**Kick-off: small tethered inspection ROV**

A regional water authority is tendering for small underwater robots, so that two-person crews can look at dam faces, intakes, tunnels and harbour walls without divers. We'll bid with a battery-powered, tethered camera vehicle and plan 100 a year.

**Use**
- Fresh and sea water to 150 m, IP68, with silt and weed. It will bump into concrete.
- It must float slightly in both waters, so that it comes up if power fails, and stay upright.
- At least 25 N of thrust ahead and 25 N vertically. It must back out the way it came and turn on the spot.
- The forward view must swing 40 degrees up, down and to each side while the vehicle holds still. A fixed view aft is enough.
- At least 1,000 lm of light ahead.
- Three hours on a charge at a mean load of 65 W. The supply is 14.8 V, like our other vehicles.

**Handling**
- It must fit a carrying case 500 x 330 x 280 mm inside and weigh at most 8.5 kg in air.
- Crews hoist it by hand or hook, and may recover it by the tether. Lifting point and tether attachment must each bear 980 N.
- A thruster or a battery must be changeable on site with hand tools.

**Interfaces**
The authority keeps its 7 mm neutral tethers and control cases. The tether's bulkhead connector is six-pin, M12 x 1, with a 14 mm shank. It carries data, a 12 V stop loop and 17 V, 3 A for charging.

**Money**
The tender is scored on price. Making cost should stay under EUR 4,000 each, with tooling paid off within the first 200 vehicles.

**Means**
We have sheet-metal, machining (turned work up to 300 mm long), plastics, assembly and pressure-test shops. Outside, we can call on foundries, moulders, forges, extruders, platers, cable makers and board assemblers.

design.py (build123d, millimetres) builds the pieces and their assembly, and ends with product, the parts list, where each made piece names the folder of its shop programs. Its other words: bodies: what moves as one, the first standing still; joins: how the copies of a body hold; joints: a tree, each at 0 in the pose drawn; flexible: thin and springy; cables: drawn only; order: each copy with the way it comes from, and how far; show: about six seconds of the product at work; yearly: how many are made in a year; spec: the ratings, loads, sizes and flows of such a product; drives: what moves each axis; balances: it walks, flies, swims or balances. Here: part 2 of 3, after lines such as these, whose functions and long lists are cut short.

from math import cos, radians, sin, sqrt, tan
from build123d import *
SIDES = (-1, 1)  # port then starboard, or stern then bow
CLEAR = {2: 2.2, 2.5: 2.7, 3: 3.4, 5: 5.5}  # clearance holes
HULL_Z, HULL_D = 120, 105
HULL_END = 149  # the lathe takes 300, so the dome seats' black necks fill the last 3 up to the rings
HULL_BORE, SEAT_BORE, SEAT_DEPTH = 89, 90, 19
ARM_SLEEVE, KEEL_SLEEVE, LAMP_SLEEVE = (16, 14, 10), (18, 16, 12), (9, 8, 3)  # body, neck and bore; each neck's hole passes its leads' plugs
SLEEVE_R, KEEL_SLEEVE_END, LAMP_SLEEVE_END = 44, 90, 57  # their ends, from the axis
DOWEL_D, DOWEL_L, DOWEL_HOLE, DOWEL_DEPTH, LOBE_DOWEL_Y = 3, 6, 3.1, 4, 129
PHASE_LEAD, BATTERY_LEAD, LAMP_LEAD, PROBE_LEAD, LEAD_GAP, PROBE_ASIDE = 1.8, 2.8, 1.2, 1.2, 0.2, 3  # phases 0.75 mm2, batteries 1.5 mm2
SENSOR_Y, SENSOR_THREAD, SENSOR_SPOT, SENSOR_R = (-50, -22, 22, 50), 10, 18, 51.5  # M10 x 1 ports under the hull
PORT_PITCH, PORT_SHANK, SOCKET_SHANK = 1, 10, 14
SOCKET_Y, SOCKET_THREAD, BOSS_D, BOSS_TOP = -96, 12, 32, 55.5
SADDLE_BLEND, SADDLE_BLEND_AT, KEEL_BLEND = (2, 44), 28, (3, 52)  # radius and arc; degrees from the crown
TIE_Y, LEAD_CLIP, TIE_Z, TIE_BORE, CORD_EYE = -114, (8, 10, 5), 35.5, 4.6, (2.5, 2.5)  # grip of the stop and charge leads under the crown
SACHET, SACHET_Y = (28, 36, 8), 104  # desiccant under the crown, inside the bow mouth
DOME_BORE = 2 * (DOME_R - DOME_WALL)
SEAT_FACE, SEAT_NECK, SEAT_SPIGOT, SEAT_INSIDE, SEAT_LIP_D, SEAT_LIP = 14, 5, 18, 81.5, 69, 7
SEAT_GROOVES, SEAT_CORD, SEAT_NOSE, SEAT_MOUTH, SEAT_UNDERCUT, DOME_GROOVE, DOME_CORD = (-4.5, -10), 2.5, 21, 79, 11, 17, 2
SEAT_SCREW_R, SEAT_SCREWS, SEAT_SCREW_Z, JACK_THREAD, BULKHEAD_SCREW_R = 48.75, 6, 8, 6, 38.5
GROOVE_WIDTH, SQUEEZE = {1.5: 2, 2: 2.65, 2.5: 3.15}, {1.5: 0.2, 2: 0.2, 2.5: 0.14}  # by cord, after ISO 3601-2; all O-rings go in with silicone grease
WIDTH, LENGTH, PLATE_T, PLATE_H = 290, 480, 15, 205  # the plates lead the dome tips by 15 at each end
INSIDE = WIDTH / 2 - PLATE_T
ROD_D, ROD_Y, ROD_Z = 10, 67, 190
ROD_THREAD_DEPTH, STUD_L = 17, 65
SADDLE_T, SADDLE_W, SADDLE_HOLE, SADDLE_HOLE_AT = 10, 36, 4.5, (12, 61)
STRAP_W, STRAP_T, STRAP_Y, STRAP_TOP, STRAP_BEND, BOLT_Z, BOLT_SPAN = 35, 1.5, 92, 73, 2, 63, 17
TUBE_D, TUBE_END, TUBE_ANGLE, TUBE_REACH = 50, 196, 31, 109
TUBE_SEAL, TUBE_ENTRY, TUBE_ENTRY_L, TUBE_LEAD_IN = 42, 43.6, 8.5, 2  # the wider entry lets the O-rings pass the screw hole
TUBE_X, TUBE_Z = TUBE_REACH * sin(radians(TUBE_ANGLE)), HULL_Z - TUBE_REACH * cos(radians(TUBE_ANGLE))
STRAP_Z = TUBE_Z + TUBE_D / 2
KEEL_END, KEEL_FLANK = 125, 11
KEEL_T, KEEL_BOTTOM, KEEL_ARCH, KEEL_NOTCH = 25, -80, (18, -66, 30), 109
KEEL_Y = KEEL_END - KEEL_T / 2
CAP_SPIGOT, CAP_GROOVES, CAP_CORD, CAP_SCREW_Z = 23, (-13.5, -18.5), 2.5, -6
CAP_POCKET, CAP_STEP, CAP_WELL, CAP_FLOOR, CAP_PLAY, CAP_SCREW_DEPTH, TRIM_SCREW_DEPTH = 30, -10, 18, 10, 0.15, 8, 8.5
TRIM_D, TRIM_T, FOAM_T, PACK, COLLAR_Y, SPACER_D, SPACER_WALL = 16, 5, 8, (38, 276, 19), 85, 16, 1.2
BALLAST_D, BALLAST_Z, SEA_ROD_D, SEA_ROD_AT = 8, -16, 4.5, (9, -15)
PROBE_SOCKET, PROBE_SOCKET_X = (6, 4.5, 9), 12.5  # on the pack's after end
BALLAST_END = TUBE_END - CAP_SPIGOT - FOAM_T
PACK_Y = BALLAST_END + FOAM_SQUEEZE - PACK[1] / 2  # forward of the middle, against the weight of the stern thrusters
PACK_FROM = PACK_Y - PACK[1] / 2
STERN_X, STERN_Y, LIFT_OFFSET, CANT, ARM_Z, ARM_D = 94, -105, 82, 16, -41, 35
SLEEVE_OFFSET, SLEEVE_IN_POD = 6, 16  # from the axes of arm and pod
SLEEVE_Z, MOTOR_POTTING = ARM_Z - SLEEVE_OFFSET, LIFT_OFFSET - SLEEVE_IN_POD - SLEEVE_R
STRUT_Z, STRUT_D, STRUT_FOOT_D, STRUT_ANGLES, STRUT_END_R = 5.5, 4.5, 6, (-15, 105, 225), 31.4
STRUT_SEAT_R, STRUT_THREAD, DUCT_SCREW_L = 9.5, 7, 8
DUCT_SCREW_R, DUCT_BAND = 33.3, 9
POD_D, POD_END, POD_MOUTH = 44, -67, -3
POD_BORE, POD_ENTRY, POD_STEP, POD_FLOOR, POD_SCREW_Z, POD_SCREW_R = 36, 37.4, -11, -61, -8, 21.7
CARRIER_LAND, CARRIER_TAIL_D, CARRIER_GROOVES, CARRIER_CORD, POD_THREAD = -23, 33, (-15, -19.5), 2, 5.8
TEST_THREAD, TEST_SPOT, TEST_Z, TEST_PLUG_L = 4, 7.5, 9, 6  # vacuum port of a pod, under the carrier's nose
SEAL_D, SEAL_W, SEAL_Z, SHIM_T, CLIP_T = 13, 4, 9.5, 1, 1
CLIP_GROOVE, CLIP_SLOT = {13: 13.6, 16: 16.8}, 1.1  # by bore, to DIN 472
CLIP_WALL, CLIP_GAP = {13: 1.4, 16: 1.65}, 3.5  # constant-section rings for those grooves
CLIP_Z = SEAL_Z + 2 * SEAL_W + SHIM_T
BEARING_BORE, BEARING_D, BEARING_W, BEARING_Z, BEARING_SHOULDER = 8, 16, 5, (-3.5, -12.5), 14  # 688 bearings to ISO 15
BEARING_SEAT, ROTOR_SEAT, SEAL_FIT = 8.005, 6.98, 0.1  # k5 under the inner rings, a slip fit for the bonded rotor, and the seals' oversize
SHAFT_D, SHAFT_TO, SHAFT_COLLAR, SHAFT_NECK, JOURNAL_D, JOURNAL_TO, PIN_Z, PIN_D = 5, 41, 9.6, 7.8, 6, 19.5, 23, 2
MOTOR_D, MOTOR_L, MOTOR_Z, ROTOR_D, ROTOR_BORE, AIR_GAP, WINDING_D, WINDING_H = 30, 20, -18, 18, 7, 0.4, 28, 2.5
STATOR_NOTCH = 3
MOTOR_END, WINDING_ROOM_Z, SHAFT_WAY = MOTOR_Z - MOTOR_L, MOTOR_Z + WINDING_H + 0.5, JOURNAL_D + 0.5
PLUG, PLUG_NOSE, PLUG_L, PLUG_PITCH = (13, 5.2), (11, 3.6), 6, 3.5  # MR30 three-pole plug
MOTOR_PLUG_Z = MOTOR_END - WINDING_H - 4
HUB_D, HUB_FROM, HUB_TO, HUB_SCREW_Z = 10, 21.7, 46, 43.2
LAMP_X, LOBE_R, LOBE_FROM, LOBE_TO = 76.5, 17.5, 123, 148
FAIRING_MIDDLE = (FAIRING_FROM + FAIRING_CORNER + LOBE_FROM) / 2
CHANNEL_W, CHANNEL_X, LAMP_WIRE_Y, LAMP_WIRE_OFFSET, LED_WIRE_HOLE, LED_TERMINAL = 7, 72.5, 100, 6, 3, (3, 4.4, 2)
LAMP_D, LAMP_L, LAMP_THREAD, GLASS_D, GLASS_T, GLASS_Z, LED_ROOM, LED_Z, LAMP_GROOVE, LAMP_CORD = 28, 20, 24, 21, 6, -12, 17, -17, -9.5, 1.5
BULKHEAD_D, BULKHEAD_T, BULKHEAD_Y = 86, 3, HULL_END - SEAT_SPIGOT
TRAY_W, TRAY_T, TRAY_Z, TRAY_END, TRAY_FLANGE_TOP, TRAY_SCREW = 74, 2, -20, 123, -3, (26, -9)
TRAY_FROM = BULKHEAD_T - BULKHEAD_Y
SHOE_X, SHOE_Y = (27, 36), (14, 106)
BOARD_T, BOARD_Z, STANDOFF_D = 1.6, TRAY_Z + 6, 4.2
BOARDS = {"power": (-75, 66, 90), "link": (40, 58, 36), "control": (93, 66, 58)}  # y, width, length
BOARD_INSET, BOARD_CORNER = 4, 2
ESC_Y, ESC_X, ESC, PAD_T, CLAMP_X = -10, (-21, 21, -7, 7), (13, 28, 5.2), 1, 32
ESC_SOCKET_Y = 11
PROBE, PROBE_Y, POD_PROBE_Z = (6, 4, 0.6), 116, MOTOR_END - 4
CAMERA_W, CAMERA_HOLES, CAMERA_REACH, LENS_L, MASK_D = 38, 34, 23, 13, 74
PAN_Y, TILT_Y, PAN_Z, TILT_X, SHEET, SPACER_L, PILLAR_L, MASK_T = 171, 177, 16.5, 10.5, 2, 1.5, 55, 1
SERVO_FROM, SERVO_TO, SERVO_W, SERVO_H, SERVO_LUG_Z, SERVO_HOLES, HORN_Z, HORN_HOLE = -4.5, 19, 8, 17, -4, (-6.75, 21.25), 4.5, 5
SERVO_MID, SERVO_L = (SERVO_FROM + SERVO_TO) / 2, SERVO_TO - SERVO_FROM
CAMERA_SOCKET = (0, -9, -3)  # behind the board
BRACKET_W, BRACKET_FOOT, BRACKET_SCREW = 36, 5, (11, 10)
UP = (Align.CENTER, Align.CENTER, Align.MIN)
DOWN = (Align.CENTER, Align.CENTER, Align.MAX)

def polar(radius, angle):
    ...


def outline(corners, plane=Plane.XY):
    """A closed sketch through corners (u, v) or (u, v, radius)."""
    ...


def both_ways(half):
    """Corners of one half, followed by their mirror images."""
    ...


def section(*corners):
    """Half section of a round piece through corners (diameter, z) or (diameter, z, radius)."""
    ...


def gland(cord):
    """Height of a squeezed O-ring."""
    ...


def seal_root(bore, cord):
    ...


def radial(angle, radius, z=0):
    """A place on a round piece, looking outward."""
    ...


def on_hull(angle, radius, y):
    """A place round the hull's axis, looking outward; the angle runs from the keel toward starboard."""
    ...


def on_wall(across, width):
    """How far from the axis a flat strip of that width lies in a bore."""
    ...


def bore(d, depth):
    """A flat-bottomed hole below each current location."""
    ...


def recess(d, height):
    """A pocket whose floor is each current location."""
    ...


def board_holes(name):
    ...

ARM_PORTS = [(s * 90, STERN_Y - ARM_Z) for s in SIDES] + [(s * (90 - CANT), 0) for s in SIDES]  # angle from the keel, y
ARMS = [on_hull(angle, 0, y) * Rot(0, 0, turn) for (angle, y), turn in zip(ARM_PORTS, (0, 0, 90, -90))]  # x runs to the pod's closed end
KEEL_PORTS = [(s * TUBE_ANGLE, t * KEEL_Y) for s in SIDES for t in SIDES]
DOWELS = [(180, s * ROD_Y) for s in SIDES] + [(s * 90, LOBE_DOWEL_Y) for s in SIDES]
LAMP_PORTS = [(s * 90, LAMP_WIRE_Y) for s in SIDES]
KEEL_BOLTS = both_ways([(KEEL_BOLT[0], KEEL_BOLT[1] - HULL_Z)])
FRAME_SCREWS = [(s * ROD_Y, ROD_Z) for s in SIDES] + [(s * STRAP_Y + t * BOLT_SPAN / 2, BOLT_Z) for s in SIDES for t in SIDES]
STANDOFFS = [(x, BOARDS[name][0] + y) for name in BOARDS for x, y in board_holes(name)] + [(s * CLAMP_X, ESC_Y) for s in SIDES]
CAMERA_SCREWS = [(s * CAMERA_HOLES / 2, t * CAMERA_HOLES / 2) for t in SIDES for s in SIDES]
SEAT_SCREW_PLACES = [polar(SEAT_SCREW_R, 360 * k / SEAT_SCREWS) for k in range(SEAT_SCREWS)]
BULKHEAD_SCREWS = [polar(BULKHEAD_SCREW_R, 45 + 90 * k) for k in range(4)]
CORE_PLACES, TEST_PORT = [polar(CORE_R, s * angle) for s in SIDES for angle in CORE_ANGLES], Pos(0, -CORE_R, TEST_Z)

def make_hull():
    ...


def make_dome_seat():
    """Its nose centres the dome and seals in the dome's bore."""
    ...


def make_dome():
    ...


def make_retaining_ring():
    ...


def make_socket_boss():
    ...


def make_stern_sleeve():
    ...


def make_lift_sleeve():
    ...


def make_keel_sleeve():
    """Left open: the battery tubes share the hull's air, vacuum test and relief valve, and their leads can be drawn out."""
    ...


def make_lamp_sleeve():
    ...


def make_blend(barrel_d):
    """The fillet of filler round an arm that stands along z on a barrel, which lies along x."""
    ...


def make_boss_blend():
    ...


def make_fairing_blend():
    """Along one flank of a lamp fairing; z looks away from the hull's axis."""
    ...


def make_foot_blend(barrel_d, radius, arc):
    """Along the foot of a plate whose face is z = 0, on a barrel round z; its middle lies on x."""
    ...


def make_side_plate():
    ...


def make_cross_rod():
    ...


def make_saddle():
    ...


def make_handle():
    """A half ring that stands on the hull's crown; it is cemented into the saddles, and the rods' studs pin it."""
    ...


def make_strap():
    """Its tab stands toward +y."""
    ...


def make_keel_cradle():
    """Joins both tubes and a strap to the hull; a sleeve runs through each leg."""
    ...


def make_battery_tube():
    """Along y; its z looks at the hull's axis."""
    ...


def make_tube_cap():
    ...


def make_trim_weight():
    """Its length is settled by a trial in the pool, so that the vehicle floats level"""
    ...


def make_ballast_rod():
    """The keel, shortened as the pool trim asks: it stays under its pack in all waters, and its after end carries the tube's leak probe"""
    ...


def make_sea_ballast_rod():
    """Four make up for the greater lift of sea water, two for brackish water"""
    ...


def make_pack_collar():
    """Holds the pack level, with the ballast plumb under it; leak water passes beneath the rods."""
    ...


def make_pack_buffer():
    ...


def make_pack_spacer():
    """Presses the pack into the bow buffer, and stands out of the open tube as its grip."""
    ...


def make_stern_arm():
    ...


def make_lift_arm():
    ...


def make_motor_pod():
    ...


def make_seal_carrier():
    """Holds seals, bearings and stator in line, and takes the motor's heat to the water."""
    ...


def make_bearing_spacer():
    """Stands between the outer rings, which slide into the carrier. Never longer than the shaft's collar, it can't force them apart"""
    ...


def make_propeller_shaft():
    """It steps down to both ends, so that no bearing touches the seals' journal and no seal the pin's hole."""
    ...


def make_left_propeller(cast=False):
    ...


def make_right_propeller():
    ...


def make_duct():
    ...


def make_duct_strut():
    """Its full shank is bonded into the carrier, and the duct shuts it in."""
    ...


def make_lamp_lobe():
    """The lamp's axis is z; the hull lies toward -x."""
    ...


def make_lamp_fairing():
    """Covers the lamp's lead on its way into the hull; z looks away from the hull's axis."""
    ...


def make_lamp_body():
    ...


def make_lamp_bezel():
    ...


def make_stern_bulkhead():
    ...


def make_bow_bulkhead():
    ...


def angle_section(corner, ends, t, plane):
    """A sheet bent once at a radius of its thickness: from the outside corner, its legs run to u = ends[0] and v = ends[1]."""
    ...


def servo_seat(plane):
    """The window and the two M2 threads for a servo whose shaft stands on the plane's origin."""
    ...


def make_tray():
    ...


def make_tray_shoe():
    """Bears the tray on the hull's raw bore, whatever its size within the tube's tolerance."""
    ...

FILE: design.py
def make_controller_clamp():
    with BuildPart() as clamp:
        with BuildSketch():
            RectangleRounded(2 * CLAMP_X + 10, 10, 2)
            with GridLocations(2 * CLAMP_X, 0, 2, 1):
                Circle(CLEAR[3] / 2, mode=Mode.SUBTRACT)
        extrude(amount=TRAY_T)
    return clamp.part


def make_thermal_pad():
    with BuildPart() as pad:
        Box(2 * max(ESC_X) + ESC[0], ESC[1], PAD_T, align=UP)
    return pad.part


def board(name):
    with BuildPart() as laminate:
        with BuildSketch():
            RectangleRounded(*BOARDS[name][1:], BOARD_CORNER)
            with Locations(board_holes(name)):
                Circle(1.6, mode=Mode.SUBTRACT)
        extrude(amount=BOARD_T)
    return laminate.part


def make_power_board():
    return board("power")


def make_control_board():
    return board("control")


PAN_SERVO = Plane((0, PAN_Y, PAN_Z), x_dir=(0, -1, 0), z_dir=(0, 0, -1))
TILT_SERVO = Plane((TILT_X, TILT_Y, 0), x_dir=(0, -1, 0), z_dir=(1, 0, 0))


def make_pan_bracket():
    nose = PAN_Y + 10
    with BuildPart() as bracket:
        extrude(angle_section((BULKHEAD_Y, PAN_Z - SERVO_LUG_Z), (nose, BRACKET_FOOT), SHEET, Plane.YZ), BRACKET_W / 2, both=True)
        chamfer(bracket.edges().filter_by(Axis.Z).group_by(Axis.Y)[-1], 12)
        extrude(servo_seat(PAN_SERVO), SERVO_LUG_Z, mode=Mode.SUBTRACT)
        with BuildSketch(Plane.XZ.offset(-BULKHEAD_Y)):
            with Locations(both_ways([BRACKET_SCREW])):
                Circle(CLEAR[3] / 2)
        extrude(amount=-SHEET, mode=Mode.SUBTRACT)
    return bracket.part


def make_pan_yoke():
    with BuildPart() as yoke:
        extrude(angle_section((TILT_X + SERVO_LUG_Z + SHEET, PAN_Z - HORN_Z), (-5, -8), SHEET, Plane.XZ.offset(SERVO_MID - TILT_Y)), SERVO_L / 2 + 5.5, both=True)
        extrude(servo_seat(TILT_SERVO), SERVO_LUG_Z, mode=Mode.SUBTRACT)
        with Locations([(0, PAN_Y + s * HORN_HOLE, PAN_Z - HORN_Z) for s in SIDES]):
            bore(CLEAR[2], SHEET)
    return yoke.part


CRADLE_FACE, CRADLE_W, CRADLE_TAB, CRADLE_RELIEF = TILT_Y + CAMERA_REACH - SPACER_L, 40, 12, 2


def make_camera_cradle():
    outside = TILT_X + HORN_Z + SHEET
    root = outside - 2 * SHEET - 1
    with BuildPart() as cradle:
        with BuildSketch(Plane.XZ.offset(-CRADLE_FACE)):
            RectangleRounded(CRADLE_W, CRADLE_W, 3)
            with Locations((root, 0)):
                Rectangle(CRADLE_W, CRADLE_TAB + 2 * CRADLE_RELIEF, align=(Align.MIN, Align.CENTER), mode=Mode.SUBTRACT)
            with GridLocations(0, CRADLE_W, 1, 2):  # room for the pan servo at full tilt
                SlotOverall(26, 4, mode=Mode.SUBTRACT)
            with Locations((-3, 0)):  # way for the camera's lead
                RectangleRounded(20, 28, 4, mode=Mode.SUBTRACT)
            with Locations(CAMERA_SCREWS):
                Circle(1, mode=Mode.SUBTRACT)
        extrude(amount=SHEET)
        extrude(angle_section((outside, CRADLE_FACE), (root, TILT_Y - HORN_HOLE - 4), SHEET, Plane.XY), CRADLE_TAB / 2, both=True)
        with Locations([Location(TILT_SERVO) * Pos(s * HORN_HOLE, 0, HORN_Z) for s in SIDES]):
            recess(CLEAR[2], SHEET)
    return cradle.part


def make_camera_mask():
    """Keeps the boards' reflections out of the stern dome."""
    with BuildPart() as mask:
        with BuildSketch():
            Circle(MASK_D / 2)
            Circle(8, mode=Mode.SUBTRACT)
            with Locations(CAMERA_SCREWS):
                Circle(CLEAR[2] / 2, mode=Mode.SUBTRACT)
        extrude(amount=MASK_T)
    return mask.part


# ---------------------------------------------------------------- bought parts

def make_ring(outside, inside, height):
    with BuildPart() as ring:
        Cylinder(outside / 2, height, align=UP)
        if inside:
            recess(inside, height)
    return ring.part


def make_o_ring(inside, cord):
    with BuildPart() as ring:
        Torus((inside + cord) / 2, cord / 2)
    return ring.part


def socket_screw(d, length, head, key, depth):
    """head: its corners from the shank up."""
    with BuildPart() as screw:
        revolve(section((0, -length), (0.8 * d, -length), (d, 0.1 * d - length), *head, (0, head[-1][1])), Axis.Z)
        with BuildSketch(Plane.XY.offset(head[-1][1])):
            RegularPolygon(key / 2, 6, major_radius=False)
        extrude(amount=-depth, mode=Mode.SUBTRACT)
    return screw.part


def make_cap_screw(d, length):  # ISO 4762
    across, key = {2: (3.8, 1.5), 2.5: (4.5, 2), 3: (5.5, 2.5), 4: (7, 3), 5: (8.5, 4)}[d]
    return socket_screw(d, length, [(d, 0), (across, 0), (across, 0.9 * d), (across - 0.2 * d, d)], key, 0.55 * d)


def make_sunk_screw(d, length):  # ISO 10642
    return socket_screw(d, length, [(d, -0.62 * d), (2.24 * d, 0)], {3: 2, 5: 3}[d], 0.44 * d)


def make_duct_screw():  # ISO 2009 M3 x 8
    with BuildPart() as screw:
        revolve(section((0, -DUCT_SCREW_L), (2.4, -DUCT_SCREW_L), (3, 0.3 - DUCT_SCREW_L), (3, -1.25), (5.5, 0), (0, 0)), Axis.Z)
        Box(6, 0.8, 0.7, rotation=(0, 0, 45), align=DOWN, mode=Mode.SUBTRACT)
    return screw.part


def make_lock_nut():  # ISO 7040 M5
    with BuildPart() as nut:
        with BuildSketch():
            RegularPolygon(4, 6, major_radius=False)
        extrude(amount=4.7)
        revolve(section((5, 0), (8, 0), (9.4, 0.5), (9.4, 4.2), (8, 4.7), (5, 4.7)), Axis.Z, mode=Mode.INTERSECT)
        revolve(section((5, 4.7), (7.5, 4.7), (6.4, 6.2), (5, 6.2)), Axis.Z)
    return nut.part


def make_dowel():  # ISO 2338 3 x 6
    with BuildPart() as dowel:
        Cylinder(DOWEL_D / 2, DOWEL_L, align=UP)
        chamfer(dowel.edges().filter_by(GeomType.CIRCLE), 0.3)
    return dowel.part


def make_clinch_nut():  # M3
    with BuildPart() as nut:
        revolve(section((3, -0.9), (STANDOFF_D, -0.9), (STANDOFF_D, 0), (6.3, 0), (6.3, 1.5), (3, 1.5)), Axis.Z)
    return nut.part


def make_spring_pin():  # ISO 8752 2 x 10, as it sits; it is 2.3 across when free
    with BuildPart() as pin:
        with BuildSketch():
            Circle(PIN_D / 2)
            Circle(PIN_D / 2 - 0.4, mode=Mode.SUBTRACT)
            Rectangle(PIN_D, 0.2, align=(Align.MIN, Align.CENTER), mode=Mode.SUBTRACT)
        extrude(amount=HUB_D)
    return pin.part


def abreast(d, count=2):
    """Where leads lie side by side, off their common path."""
    return [(k - (count - 1) / 2) * (d + LEAD_GAP) for k in range(count)]


def make_potting(hole, length, leads):
    """Poured upright on the bench against a tape dam, and tested there; leads: x, y and diameter"""
    with BuildPart() as potting:
        Cylinder(hole / 2, length, align=UP)
        for x, y, d in leads:
            with Locations((x, y)):
                recess(d, length)
    return potting.part


POD_LEADS = [(0, y, PHASE_LEAD) for y in abreast(PHASE_LEAD, 3)] + [(PROBE_ASIDE, 0, PROBE_LEAD)]
LAMP_LEADS = [(0, y, LAMP_LEAD) for y in abreast(LAMP_LEAD)]


def make_shaft_seal():
    """The room between the two seals of a shaft is packed with waterproof grease."""
    with BuildPart() as seal:
        revolve(section((JOURNAL_D + 0.6, 0), (SEAL_D + SEAL_FIT, 0), (SEAL_D + SEAL_FIT, SEAL_W), (SEAL_D - 2, SEAL_W), (SEAL_D - 2, 1.2), (JOURNAL_D + 2.2, 1.2),
                        (JOURNAL_D + 1.6, SEAL_W - 0.5), (JOURNAL_D, SEAL_W - 0.5), (JOURNAL_D, SEAL_W - 1.5)), Axis.Z)
    return seal.part


def make_circlip(across):
    """One turn of flat wire, coiled on edge. It has no lugs, so it bears only on a bearing's outer ring or a seal's rim."""
    with BuildPart() as clip:
        with BuildSketch():
            Circle(CLIP_GROOVE[across] / 2)
            Circle(CLIP_GROOVE[across] / 2 - CLIP_WALL[across], mode=Mode.SUBTRACT)
            Rectangle(across, CLIP_GAP, align=(Align.MIN, Align.CENTER), mode=Mode.SUBTRACT)
        extrude(amount=CLIP_T)
    return clip.part


MOTOR_SOCKET = Plane((0, 1, MOTOR_PLUG_Z), x_dir=(1, 0, 0), z_dir=(0, -1, 0))


def plug_nose(plane, tight=0):
    """Two cut corners let it go in one way only."""
    x, y = PLUG_NOSE[0] / 2, (PLUG_NOSE[1] + tight) / 2
    return outline([(-x, -y), (x - 1, -y), (x, 1 - y), (x, y - 1), (x - 1, y), (-x, y)], plane)


def plug_socket(plane, length):
    """Its mouth lies on the plane."""
    with BuildPart(mode=Mode.PRIVATE) as socket:
        with BuildSketch(plane):
            RectangleRounded(*PLUG, 1)
        extrude(amount=-length)
        extrude(plug_nose(plane), PLUG_L, dir=-plane.z_dir, mode=Mode.SUBTRACT)
    return socket.part


def make_motor_stator():
    """Stack and end turns, with the connection board and its socket behind them.
    The stack's notches are kept free of glue: the lower one drains what passes the shaft seals onto the leak probe."""
    inside, back = ROTOR_D + 2 * AIR_GAP, MOTOR_END - WINDING_H
    with BuildPart() as stator:
        revolve(section((0, back - BOARD_T), (WINDING_D, back - BOARD_T), (WINDING_D, MOTOR_END), (MOTOR_D, MOTOR_END), (MOTOR_D, MOTOR_Z), (WINDING_D, MOTOR_Z),
                        (WINDING_D, MOTOR_Z + WINDING_H, 1), (inside, MOTOR_Z + WINDING_H, 1), (inside, back), (0, back)), Axis.Z)
        with Locations([radial(s * 90, WINDING_D / 2 - 0.2, MOTOR_Z - MOTOR_L / 2) for s in SIDES]):
            Box(MOTOR_L, STATOR_NOTCH, MOTOR_D, align=UP, mode=Mode.SUBTRACT)
        add(plug_socket(MOTOR_SOCKET, 10))
    return stator.part


def make_motor_plug():
    with BuildPart() as housing:
        with BuildSketch():
            RectangleRounded(PLUG[0], PLUG[1] - 0.8, 1)
        extrude(amount=PLUG_L)
        extrude(plug_nose(Plane.XY, 0.04), PLUG_L - 0.2, dir=(0, 0, -1))
    return housing.part


def make_led():
    """Its two leads come straight up through the board into a push-in terminal."""
    with BuildPart() as led:
        Cylinder(8, BOARD_T, align=UP)
        Cylinder(3, BOARD_T + 1, align=UP)
        with Locations((-LAMP_WIRE_OFFSET, 0, BOARD_T)):
            Box(*LED_TERMINAL, align=UP)
            with Locations([(0, y, 1) for y in abreast(LAMP_LEAD)]):
                bore(LAMP_LEAD, BOARD_T + 1)
    return led.part


def make_reflector():
    height = GLASS_Z - LED_Z - BOARD_T - 0.2
    with BuildPart() as reflector:
        revolve(section((7, 0), (LED_ROOM - 0.3, 0), (LED_ROOM - 0.3, height), (LED_ROOM - 1.3, height)), Axis.Z)
        with Locations((-LAMP_WIRE_OFFSET, 0)):  # room for the terminal
            Box(LED_TERMINAL[0] + 3, LED_TERMINAL[1] + 0.6, LED_TERMINAL[2] + 0.3, align=UP, mode=Mode.SUBTRACT)
    return reflector.part


def port_fitting(thread, across, height, shank):
    """A hexagon on a threaded shank, with a groove under it for an O-ring of 1.5."""
    with BuildPart() as fitting:
        with BuildSketch():
            RegularPolygon(across / 2, 6, major_radius=False)
            Circle(across / 2 + 0.6, mode=Mode.INTERSECT)
        extrude(amount=height)
        recess(thread + 2 * GROOVE_WIDTH[1.5], gland(1.5))
        with Locations((0, 0, 2)):
            Cylinder(thread / 2, shank + 2, align=DOWN)
    return fitting.part


def make_tether_socket():
    base = port_fitting(SOCKET_THREAD, 17, 8, SOCKET_SHANK)
    with BuildPart() as socket:
        add(base)
        revolve(section((0, 8), (12, 8), (12, 10.5), (13.5, 11), (13.5, 12.5), (12.6, 13), (13.5, 13.5), (13.5, 15), (12.5, 15.5), (10, 15.5), (10, 10), (0, 10)), Axis.Z)
        with Locations((0, 0, 10)):
            with PolarLocations(2.8, 6):
                Cylinder(0.5, 4, align=UP)
    return socket.part


def make_depth_sensor():
    base = port_fitting(SENSOR_THREAD, 16, 7, PORT_SHANK)
    with BuildPart() as sensor:
        add(base)
        with Locations((0, 0, 7)):
            bore(3.5, 2)
    return sensor.part


def make_temperature_probe():
    base = port_fitting(SENSOR_THREAD, 16, 6, PORT_SHANK)
    with BuildPart() as probe:
        add(base)
        Cylinder(2, 14, align=UP)
    return probe.part


def make_vacuum_plug():
    return port_fitting(SENSOR_THREAD, 16, 5, PORT_SHANK)


def make_relief_valve():
    base = port_fitting(SENSOR_THREAD, 16, 5, PORT_SHANK)
    with BuildPart() as valve:
        add(base)
        revolve(section((0, 5), (13, 5), (13, 12, 1), (0, 12)), Axis.Z)
        with Locations([radial(90 * k, 6.5, 8) for k in range(4)]):  # outlets
            bore(3, 2)
        with Locations((0, 0, -PORT_SHANK)):
            recess(6, PORT_SHANK)
    return valve.part


def make_battery_pack():
    """Eight 18650 cells, two abreast, with their protection board and an XT30 socket on top."""
    with BuildPart() as pack:
        with BuildSketch(Plane.XZ):
            SlotOverall(PACK[0], PACK[2])
        extrude(amount=PACK[1] / 2, both=True)
        with Locations((0, 10 - PACK[1] / 2, PACK[2] / 2)):
            Box(10, 10, 5, align=UP)
    return pack.part


def make_motor_controller():
    with BuildPart() as controller:
        Box(*ESC, align=UP)
        fillet(controller.edges().filter_by(Axis.Y), 1)
        add(plug_socket(Plane((0, ESC_SOCKET_Y, ESC[2] + PLUG_L)), PLUG_L + 2))
    return controller.part


def make_link_module():
    laminate = board("link")
    with BuildPart() as module:
        add(laminate)
        with Locations((0, 0, BOARD_T)):
            Box(26, 14, 4, align=UP)
            with GridLocations(14, 26, 3, 2):  # sockets
                Box(10, 4.5, 6, align=UP)
    return module.part


def make_leak_probe():
    """A foil with two plated contacts; z looks at the wall that it sticks to."""
    with BuildPart() as probe:
        Box(*PROBE, align=DOWN)
    return probe.part


def make_probe_socket():
    """On the tail of a tube's leak probe; its mouth looks up."""
    with BuildPart() as socket:
        Box(*PROBE_SOCKET)
        with Locations((0, 0, PROBE_SOCKET[2] / 2)):
            Box(PROBE_SOCKET[0] - 1.4, PROBE_SOCKET[1] - 1.4, PROBE_SOCKET[2] / 2, align=DOWN, mode=Mode.SUBTRACT)
            Box(2, PROBE_SOCKET[1], PROBE_SOCKET[2] / 2, align=(Align.CENTER, Align.MAX, Align.MAX), mode=Mode.SUBTRACT)  # keyway
    return socket.part


TIE_BASE_Z = on_wall(HULL_BORE, LEAD_CLIP[0])


def make_lead_clip():
    """A tie base with its cable tie, and an eye for the check cord; z looks at the wall that it is bonded to."""
    with BuildPart() as clip:
        Box(*LEAD_CLIP, align=DOWN)
        with Locations((0, 0, TIE_Z - TIE_BASE_Z)):
            Cylinder(TIE_BORE / 2 + 1.5, 2.5, rotation=(90, 0, 0))
            Cylinder(TIE_BORE / 2, 2.5, rotation=(90, 0, 0), mode=Mode.SUBTRACT)
        with Locations((0, 0, -CORD_EYE[1])):
            Cylinder(CORD_EYE[0] / 2, LEAD_CLIP[0], rotation=(0, 90, 0), mode=Mode.SUBTRACT)
    return clip.part


def make_desiccant_sachet():
    """Keeps the domes from misting in cold water. Its adhesive back takes the shape of the bore; z runs from the hull's axis."""
    with BuildPart() as sachet:
        with Locations((0, 0, HULL_BORE / 2)):
            Box(*SACHET, align=DOWN)
        Cylinder(HULL_BORE / 2, LENGTH, rotation=(90, 0, 0), mode=Mode.INTERSECT)
    return sachet.part


def make_servo_case():
    with BuildPart() as case:
        with Locations((SERVO_MID, 0)):
            Box(SERVO_L, SERVO_W, SERVO_H, align=DOWN)
        fillet(case.edges().filter_by(Axis.Z), 1.5)
        with BuildSketch(Plane.XY.offset(SERVO_LUG_Z)):
            with Locations((SERVO_MID, 0)):
                RectangleRounded(SERVO_L + 9, SERVO_W, 2)
            with Locations([(x, 0) for x in SERVO_HOLES]):
                Circle(CLEAR[2] / 2, mode=Mode.SUBTRACT)
        extrude(amount=-1)
        bore(4.1, 5)
    return case.part


def make_servo_output():
    with BuildPart() as output:
        with BuildSketch(Plane.XY.offset(HORN_Z)):
            SlotCenterToCenter(2 * HORN_HOLE, 5)
            with GridLocations(2 * HORN_HOLE, 0, 2, 1):
                Circle(1, mode=Mode.SUBTRACT)
        extrude(amount=-2)
        with Locations((0, 0, HORN_Z)):
            Cylinder(2, HORN_Z + 4.9, align=DOWN)
    return output.part


def make_camera():
    """A 38 mm board camera with its M12 lens holder; it looks along z."""
    with BuildPart() as camera:
        with BuildSketch():
            RectangleRounded(CAMERA_W, CAMERA_W, 2)
            with Locations(CAMERA_SCREWS):
                Circle(CLEAR[2] / 2, mode=Mode.SUBTRACT)
        extrude(amount=BOARD_T)
        with Locations((0, 0, BOARD_T)):
            Cylinder(7.5, 8, align=UP)
            with PolarLocations(13, 4):  # chips
                Box(5, 12, 1, align=UP)
        with Locations((0, 0, BOARD_T + 8)):
            bore(12, 7)
        with Locations(CAMERA_SOCKET[:2]):
            Box(10, 4, -CAMERA_SOCKET[2], align=DOWN)
    return camera.part


def make_camera_pillar():
    with BuildPart() as pillar:
        with BuildSketch():
            RegularPolygon(2, 6, major_radius=False)
        extrude(amount=PILLAR_L)
        Cylinder(1, BULKHEAD_T, align=DOWN)
        with Locations((0, 0, PILLAR_L)):
            bore(2, 6)
    return pillar.part


def make_rod_stud():  # M5 x 65
    with BuildPart() as stud:
        Cylinder(2.5, STUD_L, align=DOWN)
    return stud.part


def make_lens():
    with BuildPart() as lens:
        revolve(section((0, 3), (12, 3), (12, LENS_L - 0.5), (11, LENS_L), (9, LENS_L), (6, LENS_L - 1), (0, LENS_L - 0.6)), Axis.Z)
    return lens.part


# ---------------------------------------------------------------- where the pieces stand

HULL = Pos(0, 0, HULL_Z)
ENDS = [HULL * Rot(-90 * s, 0, 0) * Pos(0, 0, HULL_END) for s in SIDES]
THRUSTERS = ([HULL * Location(Plane((s * STERN_X, STERN_Y, 0), x_dir=(-s, 0, 0), z_dir=(0, -1, 0))) for s in SIDES]
             + [HULL * Rot(0, s * CANT, 0) * Pos(s * LIFT_OFFSET, 0, -ARM_Z) * Rot(0, 0, 90 + 90 * s) for s in SIDES])
THRUSTER_NAMES = ["port propeller", "starboard propeller", "port vertical propeller", "starboard vertical propeller"]
CARRIERS = [at * Rot(0, 0, turn) for at, turn in zip(THRUSTERS, (0, 180, 0, 0))]
SHAFTS = [at * Rot(0, 0, turn) for at, turn in zip(THRUSTERS, (121, -89, 35, -85))]
ARM_NAMES = ["Stern arm-1", "Stern arm-2", "Lift arm-1", "Lift arm-2"]
ARM_SLEEVE_NAMES = [name.replace("arm", "sleeve") for name in ARM_NAMES]
PROPELLERS = ["Left propeller-1", "Right propeller-1", "Right propeller-2", "Left propeller-2"]
TUBES = [Pos(s * TUBE_X, 0, TUBE_Z) * Rot(0, -s * TUBE_ANGLE, 0) for s in SIDES]
BAYS = [Pos(s * TUBE_X, 0, TUBE_Z) for s in SIDES]
PACKS = [at * Pos(0, PACK_Y, 0) for at in BAYS]
BALLASTS = [at * Location(Plane((0, PACK_FROM, BALLAST_Z), x_dir=(0, 0, 1), z_dir=(0, 1, 0))) for at in BAYS]
PROBE_SOCKETS = [at * Pos(PROBE_SOCKET_X, PACK_FROM - PROBE_SOCKET[1] / 2, 0) for at in BAYS]
CAPS = [at * Location(Plane((0, s * TUBE_END, 0), x_dir=(0, 0, -1), z_dir=(0, s, 0))) for at in TUBES for s in SIDES]
LAMPS = [HULL * Location(Plane((s * LAMP_X, LOBE_TO, 0), x_dir=(s, 0, 0), z_dir=(0, 1, 0))) for s in SIDES]
PLATES = [Location(Plane((s * INSIDE, 0, 0), x_dir=(0, s, 0), z_dir=(s, 0, 0))) for s in SIDES]
KEEL_FACES = [HULL * Pos(x, s * KEEL_END, z) * Rot(-90 * s, 0, 0) for s in SIDES for x, z in KEEL_BOLTS]
SENSORS = [HULL * on_hull(0, SENSOR_R, y) for y in SENSOR_Y]
SOCKET = HULL * on_hull(180, BOSS_TOP, SOCKET_Y)
STERN_BULKHEAD = HULL * Pos(0, TRAY_FROM, 0) * Rot(90, 0, 0)
BOW_BULKHEAD = HULL * Pos(0, BULKHEAD_Y, 0) * Rot(90, 0, 0)
STERN_CAMERA = STERN_BULKHEAD * Pos(0, 0, BULKHEAD_T + PILLAR_L)
BOW_CAMERA = HULL * Pos(0, TILT_Y + CAMERA_REACH, 0) * Rot(-90, 0, 0) * Rot(0, 0, 180)
SERVOS = [HULL * Location(plane) for plane in (PAN_SERVO, TILT_SERVO)]
BOARD_PLACES = {name: HULL * Pos(0, y, BOARD_Z) for name, (y, _, _) in BOARDS.items()}
FLIP = Rot(180, 0, 0)
ARM_SLEEVES = [HULL * at * Pos(SLEEVE_OFFSET, 0, 0) for at in ARMS]
LAMP_SLEEVES = [HULL * on_hull(angle, 0, y) for angle, y in LAMP_PORTS]
# Each leak probe lies at the bottom of its room: the level pods, the upright pods, the tubes, and both ends of the hull
LEAK_PROBES = ([at * radial(-90, on_wall(POD_BORE, PROBE[1]), POD_PROBE_Z) for at in CARRIERS[:2]] + [at * Pos(0, 0, POD_FLOOR) * FLIP for at in THRUSTERS[2:]]
               + BALLASTS + [HULL * on_hull(0, on_wall(HULL_BORE, PROBE[1]), s * PROBE_Y) for s in SIDES])


def copies(piece, places):
    return [place * piece for place in places]


def each(places, *heights):
    return [at * Pos(0, 0, z) for at in places for z in heights]


def facing(side):
    """Turns z toward the stern or the bow, and x up."""
    return Location(Plane((0, 0, 0), x_dir=(0, 0, 1), z_dir=(0, side, 0)))


def face_seal(floor, cord):
    """Middle of an O-ring in a face groove."""
    return floor + gland(cord) / 2


if __name__ == "__main__":
    assembly = Compound(children=[
        HULL * make_hull(),  # Hull-1
        *copies(make_dome_seat(), ENDS),  # Dome seat
        *copies(make_dome(), ENDS),  # Dome
        *copies(make_retaining_ring(), ENDS),  # Retaining ring
        *copies(make_o_ring(seal_root(SEAT_BORE, SEAT_CORD), SEAT_CORD), each(ENDS, *SEAT_GROOVES)),  # Hull O-ring
        *copies(make_o_ring(seal_root(DOME_BORE, DOME_CORD), DOME_CORD), each(ENDS, DOME_GROOVE)),  # Dome O-ring
        *copies(make_cap_screw(3, 16), [at * Pos(x, y, SEAT_SCREW_Z) for at in ENDS for x, y in SEAT_SCREW_PLACES]),  # Seat screw
        HULL * on_hull(180, 0, SOCKET_Y) * make_socket_boss(),  # Socket boss-1
        SOCKET * make_tether_socket(),  # Tether socket-1
        SOCKET * Pos(0, 0, face_seal(0, 1.5)) * make_o_ring(SOCKET_THREAD, 1.5),  # Socket O-ring-1
        SENSORS[0] * make_depth_sensor(),  # Depth sensor-1
        SENSORS[1] * make_temperature_probe(),  # Temperature probe-1
        SENSORS[2] * make_vacuum_plug(),  # Vacuum plug-1
        SENSORS[3] * make_relief_valve(),  # Relief valve-1
        *copies(make_o_ring(SENSOR_THREAD, 1.5), each(SENSORS, face_seal(0, 1.5))),  # Port O-ring
        *copies(make_leak_probe(), LEAK_PROBES),  # Leak probe
        *copies(make_probe_socket(), PROBE_SOCKETS),  # Probe socket
        HULL * Pos(0, TIE_Y, TIE_BASE_Z) * make_lead_clip(),  # Lead clip-1
        HULL * Pos(0, SACHET_Y, 0) * make_desiccant_sachet(),  # Desiccant sachet-1
        *copies(make_dowel(), [HULL * on_hull(angle, (HULL_D - DOWEL_L) / 2, y) for angle, y in DOWELS]),  # Dowel
        *copies(make_stern_sleeve(), ARM_SLEEVES[:2]),  # Stern sleeve
        *copies(make_lift_sleeve(), ARM_SLEEVES[2:]),  # Lift sleeve
        *copies(make_keel_sleeve(), [HULL * on_hull(angle, 0, y) for angle, y in KEEL_PORTS]),  # Keel sleeve
        *copies(make_lamp_sleeve(), LAMP_SLEEVES),  # Lamp sleeve
        *copies(make_potting(ARM_SLEEVE[2], MOTOR_POTTING, POD_LEADS), each(ARM_SLEEVES, SLEEVE_R)),  # Motor lead potting
        *copies(make_potting(LAMP_SLEEVE[2], LAMP_SLEEVE_END - SLEEVE_R, LAMP_LEADS), each(LAMP_SLEEVES, SLEEVE_R)),  # Lamp lead potting

        HULL * on_hull(180, 0, SOCKET_Y) * make_boss_blend(),  # Boss blend-1
        *copies(make_blend(HULL_D), [HULL * on_hull(angle, 0, y) for angle, y in ARM_PORTS]),  # Arm blend
        *copies(make_blend(POD_D), [at * radial(0, 0, ARM_Z) for at in THRUSTERS]),  # Pod blend
        *copies(make_fairing_blend(), [HULL * on_hull(angle, 0, FAIRING_MIDDLE) * Rot(0, 0, 90 * s) for angle, _ in LAMP_PORTS for s in SIDES]),  # Fairing blend
        *copies(make_foot_blend(HULL_D, *SADDLE_BLEND), [HULL * Pos(0, y + s * SADDLE_T / 2, 0) * Rot(0, t * SADDLE_BLEND_AT, 0) * facing(s) for y in (-ROD_Y, ROD_Y) for s in SIDES for t in SIDES]),  # Saddle blend
        *copies(make_foot_blend(TUBE_D, *KEEL_BLEND), [at * Pos(0, s * KEEL_END, 0) * facing(s) for at in TUBES for s in SIDES]),  # Keel blend

        *copies(make_side_plate(), PLATES),  # Side plate
        *copies(make_saddle(), [HULL * Pos(0, s * ROD_Y, 0) * Rot(90, 0, 0) for s in SIDES]),  # Saddle
        HULL * Pos(0, 0, HULL_D / 2) * Rot(0, 90, 90) * make_handle(),  # Handle-1
        *copies(make_rod_stud(), [Pos(STUD_L / 2, s * ROD_Y, ROD_Z) * Rot(0, 90, 0) for s in SIDES]),  # Rod stud
        *copies(make_cross_rod(), [Pos(s * SADDLE_W / 2, t * ROD_Y, ROD_Z) * Rot(0, 90 * s, 0) for s in SIDES for t in SIDES]),  # Cross rod
        *copies(make_strap(), [Pos(0, s * STRAP_Y, STRAP_Z) * Rot(0, 0, 90 - 90 * s) for s in SIDES]),  # Strap
        *copies(make_ring(10, 5.3, 1), KEEL_FACES),  # Keel washer
        *copies(make_cap_screw(5, 35), [at * FLIP for at in each(KEEL_FACES, -KEEL_T - STRAP_T)]),  # Keel screw
        *copies(make_lock_nut(), each(KEEL_FACES, 1)),  # Keel nut
        *copies(make_sunk_screw(5, 30), [at * Pos(y, z, PLATE_T) for at in PLATES for y, z in FRAME_SCREWS]),  # Frame screw
        *copies(make_ring(10, 5.3, 1), [at * Pos(y, z, -STRAP_T) * FLIP for at in PLATES for y, z in FRAME_SCREWS[2:]]),  # Frame washer
        *copies(make_lock_nut(), [at * Pos(y, z, -STRAP_T - 1) * FLIP for at in PLATES for y, z in FRAME_SCREWS[2:]]),  # Frame nut

        *copies(make_keel_cradle(), [HULL * Pos(0, s * KEEL_Y, 0) * Rot(90, 0, 0) for s in SIDES]),  # Keel cradle
        *copies(make_battery_tube(), [TUBES[0], TUBES[1] * Rot(0, 0, 180)]),  # Battery tube
        *copies(make_battery_pack(), PACKS),  # Battery pack
        *copies(make_pack_collar(), [at * Pos(0, s * COLLAR_Y + FOAM_T / 2, 0) * Rot(90, 0, 0) for at in PACKS for s in SIDES]),  # Pack collar
        *copies(make_ballast_rod(), BALLASTS),  # Ballast rod
        *copies(make_sea_ballast_rod(), [at * Pos(x, 0, z) * Rot(90, 0, 0) for at in BAYS for x, z in both_ways([SEA_ROD_AT])]),  # Sea ballast rod
        *copies(make_pack_buffer(), each(CAPS, -CAP_SPIGOT - FOAM_T)),  # Pack buffer
        *copies(make_pack_spacer(), [at * FLIP for at in each(CAPS[::2], CAP_FLOOR)]),  # Pack spacer
        *copies(make_tube_cap(), CAPS),  # Tube cap
        *copies(make_o_ring(seal_root(TUBE_SEAL, CAP_CORD), CAP_CORD), each(CAPS, *CAP_GROOVES)),  # Cap O-ring
        *copies(make_sunk_screw(3, 10), [at * radial(0, TUBE_D / 2 - 0.3, CAP_SCREW_Z) for at in CAPS]),  # Tube screw
        *copies(make_trim_weight(), each(CAPS[1::2], CAP_FLOOR - TRIM_T)),  # Trim weight
        *copies(make_cap_screw(5, 12), [at * FLIP for at in each(CAPS[1::2], CAP_FLOOR - TRIM_T)]),  # Trim screw

        *copies(make_stern_arm(), [HULL * at for at in ARMS[:2]]),  # Stern arm
        *copies(make_lift_arm(), [HULL * at for at in ARMS[2:]]),  # Lift arm
        *copies(make_motor_pod(), THRUSTERS),  # Motor pod
        *copies(make_sunk_screw(3, 8), [at * radial(180, POD_SCREW_R, POD_SCREW_Z) for at in THRUSTERS]),  # Pod screw
        *copies(make_seal_carrier(), CARRIERS),  # Seal carrier
        *copies(make_cap_screw(TEST_THREAD, TEST_PLUG_L), [at * TEST_PORT for at in CARRIERS]),  # Pod test screw
        *copies(make_o_ring(seal_root(POD_BORE, CARRIER_CORD), CARRIER_CORD), each(THRUSTERS, *CARRIER_GROOVES)),  # Carrier O-ring
        *copies(make_shaft_seal(), each(THRUSTERS, SEAL_Z, SEAL_Z + SEAL_W + SHIM_T)),  # Shaft seal
        *copies(make_ring(SEAL_D - 0.1, 7, SHIM_T), each(THRUSTERS, SEAL_Z + SEAL_W)),  # Seal shim
        *copies(make_circlip(SEAL_D), each(THRUSTERS, CLIP_Z + 0.05)),  # Seal circlip
        *copies(make_ring(BEARING_D, 11, BEARING_W), each(THRUSTERS, *BEARING_Z)),  # Bearing outer ring
        *copies(make_ring(10.6, BEARING_BORE, BEARING_W), each(THRUSTERS, *BEARING_Z)),  # Bearing inner ring
        *copies(make_bearing_spacer(), each(THRUSTERS, BEARING_Z[1] + BEARING_W)),  # Bearing spacer
        *copies(make_circlip(BEARING_D), each(THRUSTERS, BEARING_Z[1] - CLIP_T - 0.05)),  # Bearing circlip
        *copies(make_motor_stator(), THRUSTERS),  # Motor stator
        *copies(make_ring(ROTOR_D, ROTOR_BORE, MOTOR_L), each(THRUSTERS, MOTOR_END)),  # Motor rotor
        *copies(make_motor_plug(), [at * Location(MOTOR_SOCKET) for at in THRUSTERS]),  # Motor plug
        *copies(make_propeller_shaft(), SHAFTS),  # Propeller shaft
        *copies(make_spring_pin(), [at * radial(0, -HUB_D / 2, PIN_Z) for at in SHAFTS]),  # Drive pin
        *copies(make_left_propeller(), [SHAFTS[0], SHAFTS[3]]),  # Left propeller
        *copies(make_right_propeller(), [SHAFTS[1], SHAFTS[2]]),  # Right propeller
        *copies(make_cap_screw(2.5, 8), each(SHAFTS, HUB_SCREW_Z)),  # Hub screw
        *copies(make_duct_strut(), [at * radial(angle, STRUT_SEAT_R, STRUT_Z) for at in CARRIERS for angle in STRUT_ANGLES]),  # Duct strut
        *copies(make_duct(), CARRIERS),  # Duct
        *copies(make_duct_screw(), [at * radial(angle, DUCT_SCREW_R, STRUT_Z) for at in CARRIERS for angle in STRUT_ANGLES]),  # Duct screw

        *copies(make_lamp_lobe(), LAMPS),  # Lamp lobe
        *copies(make_lamp_fairing(), [HULL * Rot(0, 90 * s, 0) for s in SIDES]),  # Lamp fairing
        *copies(make_lamp_body(), LAMPS),  # Lamp body
        *copies(make_potting(LED_WIRE_HOLE, LAMP_L + LED_Z, LAMP_LEADS), [at * Pos(-LAMP_WIRE_OFFSET, 0, -LAMP_L) for at in LAMPS]),  # Lamp body potting
        *copies(make_led(), each(LAMPS, LED_Z)),  # LED
        *copies(make_reflector(), each(LAMPS, LED_Z + BOARD_T)),  # Reflector
        *copies(make_o_ring(GLASS_D - 2 * LAMP_CORD * SQUEEZE[LAMP_CORD], LAMP_CORD), each(LAMPS, LAMP_GROOVE)),  # Lamp O-ring
        *copies(make_ring(GLASS_D, 0, GLASS_T), each(LAMPS, GLASS_Z)),  # Lamp glass
        *copies(make_lamp_bezel(), LAMPS),  # Lamp bezel

        STERN_BULKHEAD * make_stern_bulkhead(),  # Stern bulkhead-1
        BOW_BULKHEAD * make_bow_bulkhead(),  # Bow bulkhead-1
        *copies(make_cap_screw(3, 10), [at * Pos(x, y, -SEAT_SPIGOT - BULKHEAD_T) * FLIP for at in ENDS for x, y in BULKHEAD_SCREWS]),  # Bulkhead screw
        HULL * make_tray(),  # Tray-1
        *copies(make_tray_shoe(), [HULL * Pos(0, y + s * FOAM_T / 2, 0) * Rot(90, 90 - 90 * s, 0) for y in SHOE_Y for s in SIDES]),  # Tray shoe
        *copies(make_clinch_nut(), [STERN_BULKHEAD * Pos(x, z, -TRAY_T) * FLIP for x, z in both_ways([TRAY_SCREW])]),  # Tray nut
        *copies(make_cap_screw(3, 8), [STERN_BULKHEAD * Pos(x, z, BULKHEAD_T) for x, z in both_ways([TRAY_SCREW])]),  # Tray screw
        *copies(make_ring(STANDOFF_D, 3, 8), [HULL * Pos(x, y, TRAY_Z - TRAY_T) for x, y in STANDOFFS]),  # Standoff
        BOARD_PLACES["power"] * make_power_board(),  # Power board-1
        BOARD_PLACES["link"] * make_link_module(),  # Link module-1
        BOARD_PLACES["control"] * make_control_board(),  # Control board-1
        *copies(make_cap_screw(3, 6), [HULL * Pos(x, y, BOARD_Z + BOARD_T) for x, y in STANDOFFS[:-2]]),  # Board screw
        HULL * Pos(0, ESC_Y, TRAY_Z) * make_thermal_pad(),  # Thermal pad-1
        *copies(make_motor_controller(), [HULL * Pos(x, ESC_Y, BOARD_Z - ESC[2]) for x in ESC_X]),  # Motor controller
        HULL * Pos(0, ESC_Y, BOARD_Z) * make_controller_clamp(),  # Controller clamp-1
        *copies(make_cap_screw(3, 6), [HULL * Pos(x, y, BOARD_Z + TRAY_T) for x, y in STANDOFFS[-2:]]),  # Clamp screw

        *copies(make_camera(), [STERN_CAMERA, BOW_CAMERA]),  # Camera
        *copies(make_lens(), each([STERN_CAMERA, BOW_CAMERA], BOARD_T)),  # Lens
        *copies(make_camera_pillar(), [STERN_BULKHEAD * Pos(x, y, BULKHEAD_T) for x, y in CAMERA_SCREWS]),  # Camera pillar
        *copies(make_ring(4, CLEAR[2], SPACER_L), [at * Pos(x, y, z) for at, z in ((STERN_CAMERA, BOARD_T), (BOW_CAMERA, -SPACER_L)) for x, y in CAMERA_SCREWS]),  # Camera spacer
        STERN_CAMERA * Pos(0, 0, BOARD_T + SPACER_L) * make_camera_mask(),  # Camera mask-1
        *copies(make_cap_screw(2, 8), [STERN_CAMERA * Pos(x, y, BOARD_T + SPACER_L + MASK_T) for x, y in CAMERA_SCREWS]),  # Mask screw
        HULL * make_pan_bracket(),  # Pan bracket-1
        *copies(make_cap_screw(3, 6), [BOW_BULKHEAD * Pos(x, z, -SHEET) * FLIP for x, z in both_ways([BRACKET_SCREW])]),  # Bracket screw
        *copies(make_servo_case(), SERVOS),  # Servo case
        *copies(make_servo_output(), SERVOS),  # Servo output
        *copies(make_cap_screw(2, 3), [at * Pos(x, 0, SERVO_LUG_Z - 1) * FLIP for at in SERVOS for x in SERVO_HOLES]),  # Servo screw
        *copies(make_cap_screw(2, 4), [at * Pos(s * HORN_HOLE, 0, HORN_Z + SHEET) for at in SERVOS for s in SIDES]),  # Horn screw
        HULL * make_pan_yoke(),  # Pan yoke-1
        HULL * make_camera_cradle(),  # Camera cradle-1
        *copies(make_cap_screw(2, 6), [BOW_CAMERA * Pos(x, y, BOARD_T) for x, y in CAMERA_SCREWS]),  # Camera screw
    ])


# ---------------------------------------------------------------- the product

def point(place, x=0, y=0, z=0):
    return [round(v, 3) for v in (place * Pos(x, y, z)).position]


def way(place, x=0, y=0, z=1):
    return [round(v, 6) for v in (place * Pos(x, y, z)).position - place.position]


def some(name, count, lot=0):
    """Names of the lot-th run of count copies."""
    return [f"{name}-{count * lot + n + 1}" for n in range(count)]


def put(names, source, travel):
    return {"put": [names] if isinstance(names, str) else names, "from": list(source), "travel": travel}


def joined(how, lots, *pairs):
    """pairs: a piece, how many of it each lot has, and the piece that holds them."""
    return [[name, f"{holder}-{k + 1}", how] for piece, count, holder in pairs for k in range(lots) for name in some(piece, count, k)]


def thread(male, d, pitch, start, end):
    return {"male": male, "d": d, "pitch": pitch, "from": list(start), "to": list(end)}


def axial(male, d, pitch, start, end):
    return thread(male, d, pitch, (0, 0, start), (0, 0, end))


AFT, FORE, ABOVE, BELOW = (0, -1, 0), (0, 1, 0), (0, 0, 1), (0, 0, -1)


def from_inside(name, y, lift, travel=50):
    """In through the nearer mouth, then onto the wall."""
    return {"put": [name], "path": [[0, 0, lift], [0, travel if y > 0 else -travel, 0]]}


def poured(name):
    return {"put": [name], "in_place": "poured"}


def potted(holder, potting, source):
    """Potted on the bench, then put in with its leads."""
    return [{"group": f"potted {holder}", "steps": [{"put": [holder]}, poured(potting)]}, put(f"@potted {holder}", source, 30)]


def hull_steps():
    steps = [{"put": ["Hull-1"]}, *[put(name, way(on_hull(angle, 0, y)), 10) for name, (angle, y) in zip(some("Dowel", 4), DOWELS)],
             put(some("Keel cradle", 2), BELOW, 40), put(some("Strap", 2), BELOW, 40), *[put(some("Keel sleeve", 2, k), way(at, z=-1), 50) for k, at in enumerate(TUBES)],
             put(some("Saddle", 2), ABOVE, 40), put("Handle-1", ABOVE, 30), put("Socket boss-1", ABOVE, 40)]
    for k, (out, inward) in enumerate(((AFT, FORE), (FORE, AFT))):
        steps += [put(some("Keel screw", 2, k), inward, 80), put(some("Keel washer", 2, k), out, 40), put(some("Keel nut", 2, k), out, 40)]
    steps += [put(f"Battery tube-{n}", way(at, z=-1), 25) for n, at in enumerate(TUBES, 1)]
    for n, (at, name, liner) in enumerate(zip(THRUSTERS, ARM_NAMES, ARM_SLEEVE_NAMES), 1):
        out = way(at, -1, 0, 0)
        steps += [*potted(liner, f"Motor lead potting-{n}", out), put(name, out, 40), put(f"Motor pod-{n}", out, 30),
                  {"put": [f"Leak probe-{n}"], "path": [way(LEAK_PROBES[n - 1], z=-2), way(at, z=70)]}]
    for n, s in enumerate(SIDES, 1):
        # Both ends of the lamp's lead are potted and tested first; plug and sleeve then go ahead of the body through the lobe, and the plug on into the hull
        out = (s, 0, 0)
        pot_body, fit_body = potted(f"Lamp body-{n}", f"Lamp body potting-{n}", FORE)
        pot_sleeve, fit_sleeve = potted(f"Lamp sleeve-{n}", f"Lamp lead potting-{n}", out)
        steps += [pot_body, pot_sleeve, put(f"Lamp lobe-{n}", out, 30), fit_body, fit_sleeve, put(f"Lamp fairing-{n}", out, 60)]
    steps += [poured(name) for piece, count in BLENDS.items() for name in some(piece, count)]
    steps += [put(some(piece, 2), FORE, 30) for piece in ("LED", "Reflector", "Lamp O-ring", "Lamp glass", "Lamp bezel")]
    steps += [put("Socket O-ring-1", ABOVE, 30), put("Tether socket-1", ABOVE, 30), put(some("Port O-ring", 4), BELOW, 30),
              put(["Depth sensor-1", "Temperature probe-1", "Vacuum plug-1", "Relief valve-1"], BELOW, 30)]
    return steps + [from_inside(name, s * PROBE_Y, 2) for name, s in zip(some("Leak probe", 2, 3), SIDES)] + [from_inside("Lead clip-1", TIE_Y, -2)]


def thruster_steps(k):
    at, n = THRUSTERS[k], k + 1
    out, back, seals = way(at), way(at, z=-1), some("Shaft seal", 2, k)
    bearings = [list(pair) for pair in zip(some("Bearing inner ring", 2, k), some("Bearing outer ring", 2, k))]
    spokes = [way(CARRIERS[k], *polar(1, angle), 0) for angle in STRUT_ANGLES]
    return [{"group": f"spindle {n}", "steps": [{"put": [f"Propeller shaft-{n}"]}, put(bearings[0], out, 50), put(f"Bearing spacer-{n}", back, 40), put(bearings[1], back, 40)]},
            {"group": f"thruster {n}", "steps": [
                {"put": [f"Seal carrier-{n}"]}, put(some("Carrier O-ring", 2, k), back, 30), put(f"@spindle {n}", back, 85), put(f"Bearing circlip-{n}", back, 30),
                put(f"Motor rotor-{n}", back, 30), put(f"Motor stator-{n}", back, 30),
                put(seals[0], out, 40), put(f"Seal shim-{n}", out, 40), put(seals[1], out, 40), put(f"Seal circlip-{n}", out, 30), put(f"Pod test screw-{n}", out, 30),
                put(f"Drive pin-{n}", way(SHAFTS[k], 1, 0, 0), 30), *[put(strut, spoke, 15) for strut, spoke in zip(some("Duct strut", 3, k), spokes)],
                put(PROPELLERS[k], out, 30), put(f"Hub screw-{n}", out, 20), put(f"Duct-{n}", out, 60),
                *[put(screw, spoke, 15) for screw, spoke in zip(some("Duct screw", 3, k), spokes)], put(f"Motor plug-{n}", way(at, 0, -1, 0), 25)]},
            put(f"@thruster {n}", out, 120), put(f"Pod screw-{n}", way(at, -1, 0, 0), 30)]


def servo_step(k, along):
    """The horn goes through the window first; the servo then slides over to its seat."""
    at = SERVOS[k]
    return {"put": [f"Servo case-{k + 1}", f"Servo output-{k + 1}"], "path": [way(at, z=-4.2), way(at, SERVO_MID, 0, 0), way(at, z=-along)]}


def end_steps(k, group, travel):
    out = way(ENDS[k])
    return [put(group, out, travel), put(some("Seat screw", SEAT_SCREWS, k), out, 70),
            put(f"Dome O-ring-{k + 1}", out, 70), put(f"Dome-{k + 1}", out, 70), put(f"Retaining ring-{k + 1}", out, 80)]


def inside_steps():
    """Tray, stern seat and stern camera are one module, wired and tested on the bench. Motors, lamps and data pair are plugged while it stands 150 out,
    batteries, stop loop and charge pair at 70, where the blade fuses are reached too and the check cord is hitched. The leads of sensors and probes hang
    out of the bow mouth meanwhile, each with its own plug, and are plugged there with those of the camera head.
    A fresh desiccant sachet goes in last, each time the hull is closed."""
    return [{"group": "tray", "steps": [
                {"put": ["Tray-1"]}, put(some("Standoff", len(STANDOFFS)), BELOW, 15), put(some("Tray nut", 2), FORE, 10),
                put(["Power board-1", "Link module-1", "Control board-1"], ABOVE, 30), put(some("Board screw", 12), ABOVE, 30), put("Thermal pad-1", ABOVE, 30),
                put(some("Motor controller", 4), ABOVE, 30), put("Controller clamp-1", ABOVE, 30), put(some("Clamp screw", 2), ABOVE, 30),
                put(some("Tray shoe", 4), BELOW, 15)]},
            {"group": "stern end", "steps": [
                {"put": ["Dome seat-1"]}, put(some("Hull O-ring", 2), FORE, 20), put("Stern bulkhead-1", FORE, 20), put(some("Bulkhead screw", 4), FORE, 20),
                put("@tray", FORE, 20), *[put(names, AFT, 70) for names in (some("Tray screw", 2), some("Camera pillar", 4), "Camera-1", "Lens-1",
                                                                            some("Camera spacer", 4), "Camera mask-1", some("Mask screw", 4))]]},
            *end_steps(0, "@stern end", 2 * HULL_END),
            {"group": "camera head", "steps": [
                {"put": ["Bow bulkhead-1"]}, put("Pan bracket-1", FORE, 20), put(some("Bracket screw", 2), FORE, 60), servo_step(0, 30),
                put(some("Servo screw", 2), ABOVE, 30), put("Pan yoke-1", BELOW, 60), put(some("Horn screw", 2), BELOW, 60), servo_step(1, 60),
                put(some("Servo screw", 2, 1), (-1, 0, 0), 60), put("Camera cradle-1", FORE, 40), put(some("Horn screw", 2, 1), (1, 0, 0), 40),
                put(some("Camera spacer", 4, 1), FORE, 20), put("Camera-2", FORE, 20), put(some("Camera screw", 4), FORE, 20), put("Lens-2", FORE, 20)]},
            {"group": "bow end", "steps": [{"put": ["Dome seat-2"]}, put(some("Hull O-ring", 2, 1), AFT, 20), put("@camera head", AFT, 100),
                                           put(some("Bulkhead screw", 4, 1), AFT, 20)]},
            from_inside("Desiccant sachet-1", SACHET_Y, -2, 70), *end_steps(1, "@bow end", 50)]


def frame_steps():
    steps = [put(some("Rod stud", 2), (1, 0, 0), 60)]
    for k, s in enumerate(SIDES):
        out, inward = (s, 0, 0), (-s, 0, 0)
        steps += [put(some("Cross rod", 2, k), out, 30), put(f"Side plate-{k + 1}", out, 30), put(some("Frame screw", len(FRAME_SCREWS), k), out, 40),
                  put(some("Frame washer", 4, k), inward, 20), put(some("Frame nut", 4, k), inward, 20)]
    return steps


def battery_steps(k):
    """Pack, ballast and leak probe go in and out as one, so nothing is fixed in the bore. The hull's leads lie along the roof, over the collars,
    and are plugged when the pack's after end stands at the mouth."""
    steps = [{"group": f"pack {k + 1}", "steps": [
                 {"put": [f"Battery pack-{k + 1}"]}, *[put(collar, FORE, PACK[1]) for collar in some("Pack collar", 2, k)], put(f"Ballast rod-{k + 1}", AFT, PACK[1]),
                 put([f"Leak probe-{k + 5}", f"Probe socket-{k + 1}", f"Pack spacer-{k + 1}"], AFT, 70), put(some("Sea ballast rod", 2, k), AFT, 2 * BALLAST_END)]},
             put(f"@pack {k + 1}", AFT, 2 * TUBE_END)]
    for c in (2 * k, 2 * k + 1):
        out, back, n = way(CAPS[c]), way(CAPS[c], z=-1), c + 1
        trim = [put(f"Trim weight-{k + 1}", back, 40), put(f"Trim screw-{k + 1}", back, 50)] if c % 2 else []
        steps += [{"group": f"cap {n}", "steps": [{"put": [f"Tube cap-{n}"]}, put(some("Cap O-ring", 2, c), back, 20), *trim]},
                  put(f"Pack buffer-{n}", out, 70), put(f"@cap {n}", out, 50), put(f"Tube screw-{n}", way(CAPS[c], 1, 0, 0), 20)]
    return steps


PLUG_Z = HULL_Z + BOARD_Z + BOARD_T


def plug(name, plugs, kind, k=0):
    """Where a lead meets its socket on a board."""
    x, y = plugs[kind][k]
    return x, BOARDS[name][0] + y, PLUG_Z


def link_plug(column, row):
    return 14 * column, BOARDS["link"][0] + 13 * row, PLUG_Z + 6


def lead(d, colour, *stations):
    """stations: (point, direction), on the hull unless a body is named after them."""
    return {"d": d, "finish": f"{colour} rubber", "through": [[s[2] if len(s) > 2 else "hull", list(s[0]), list(s[1])] for s in stations]}


def loom(start, end, height):
    """Stations of a lead that has left start, runs along the hull at height over its axis, and drops onto end."""
    ahead = Vector(end[0] - start[0], end[1] - start[1])
    heading, z = tuple(ahead.normalized()), HULL_Z + height
    shares = (0.5,) if ahead.length < 48 else (18 / ahead.length, 1 - 18 / ahead.length)
    return [((start[0] + ahead.X * share, start[1] + ahead.Y * share, z), heading) for share in shares] + [(end, BELOW)]


def jumper(d, colour, start, end, height):
    return lead(d, colour, (start, ABOVE), *loom(start, end, height))
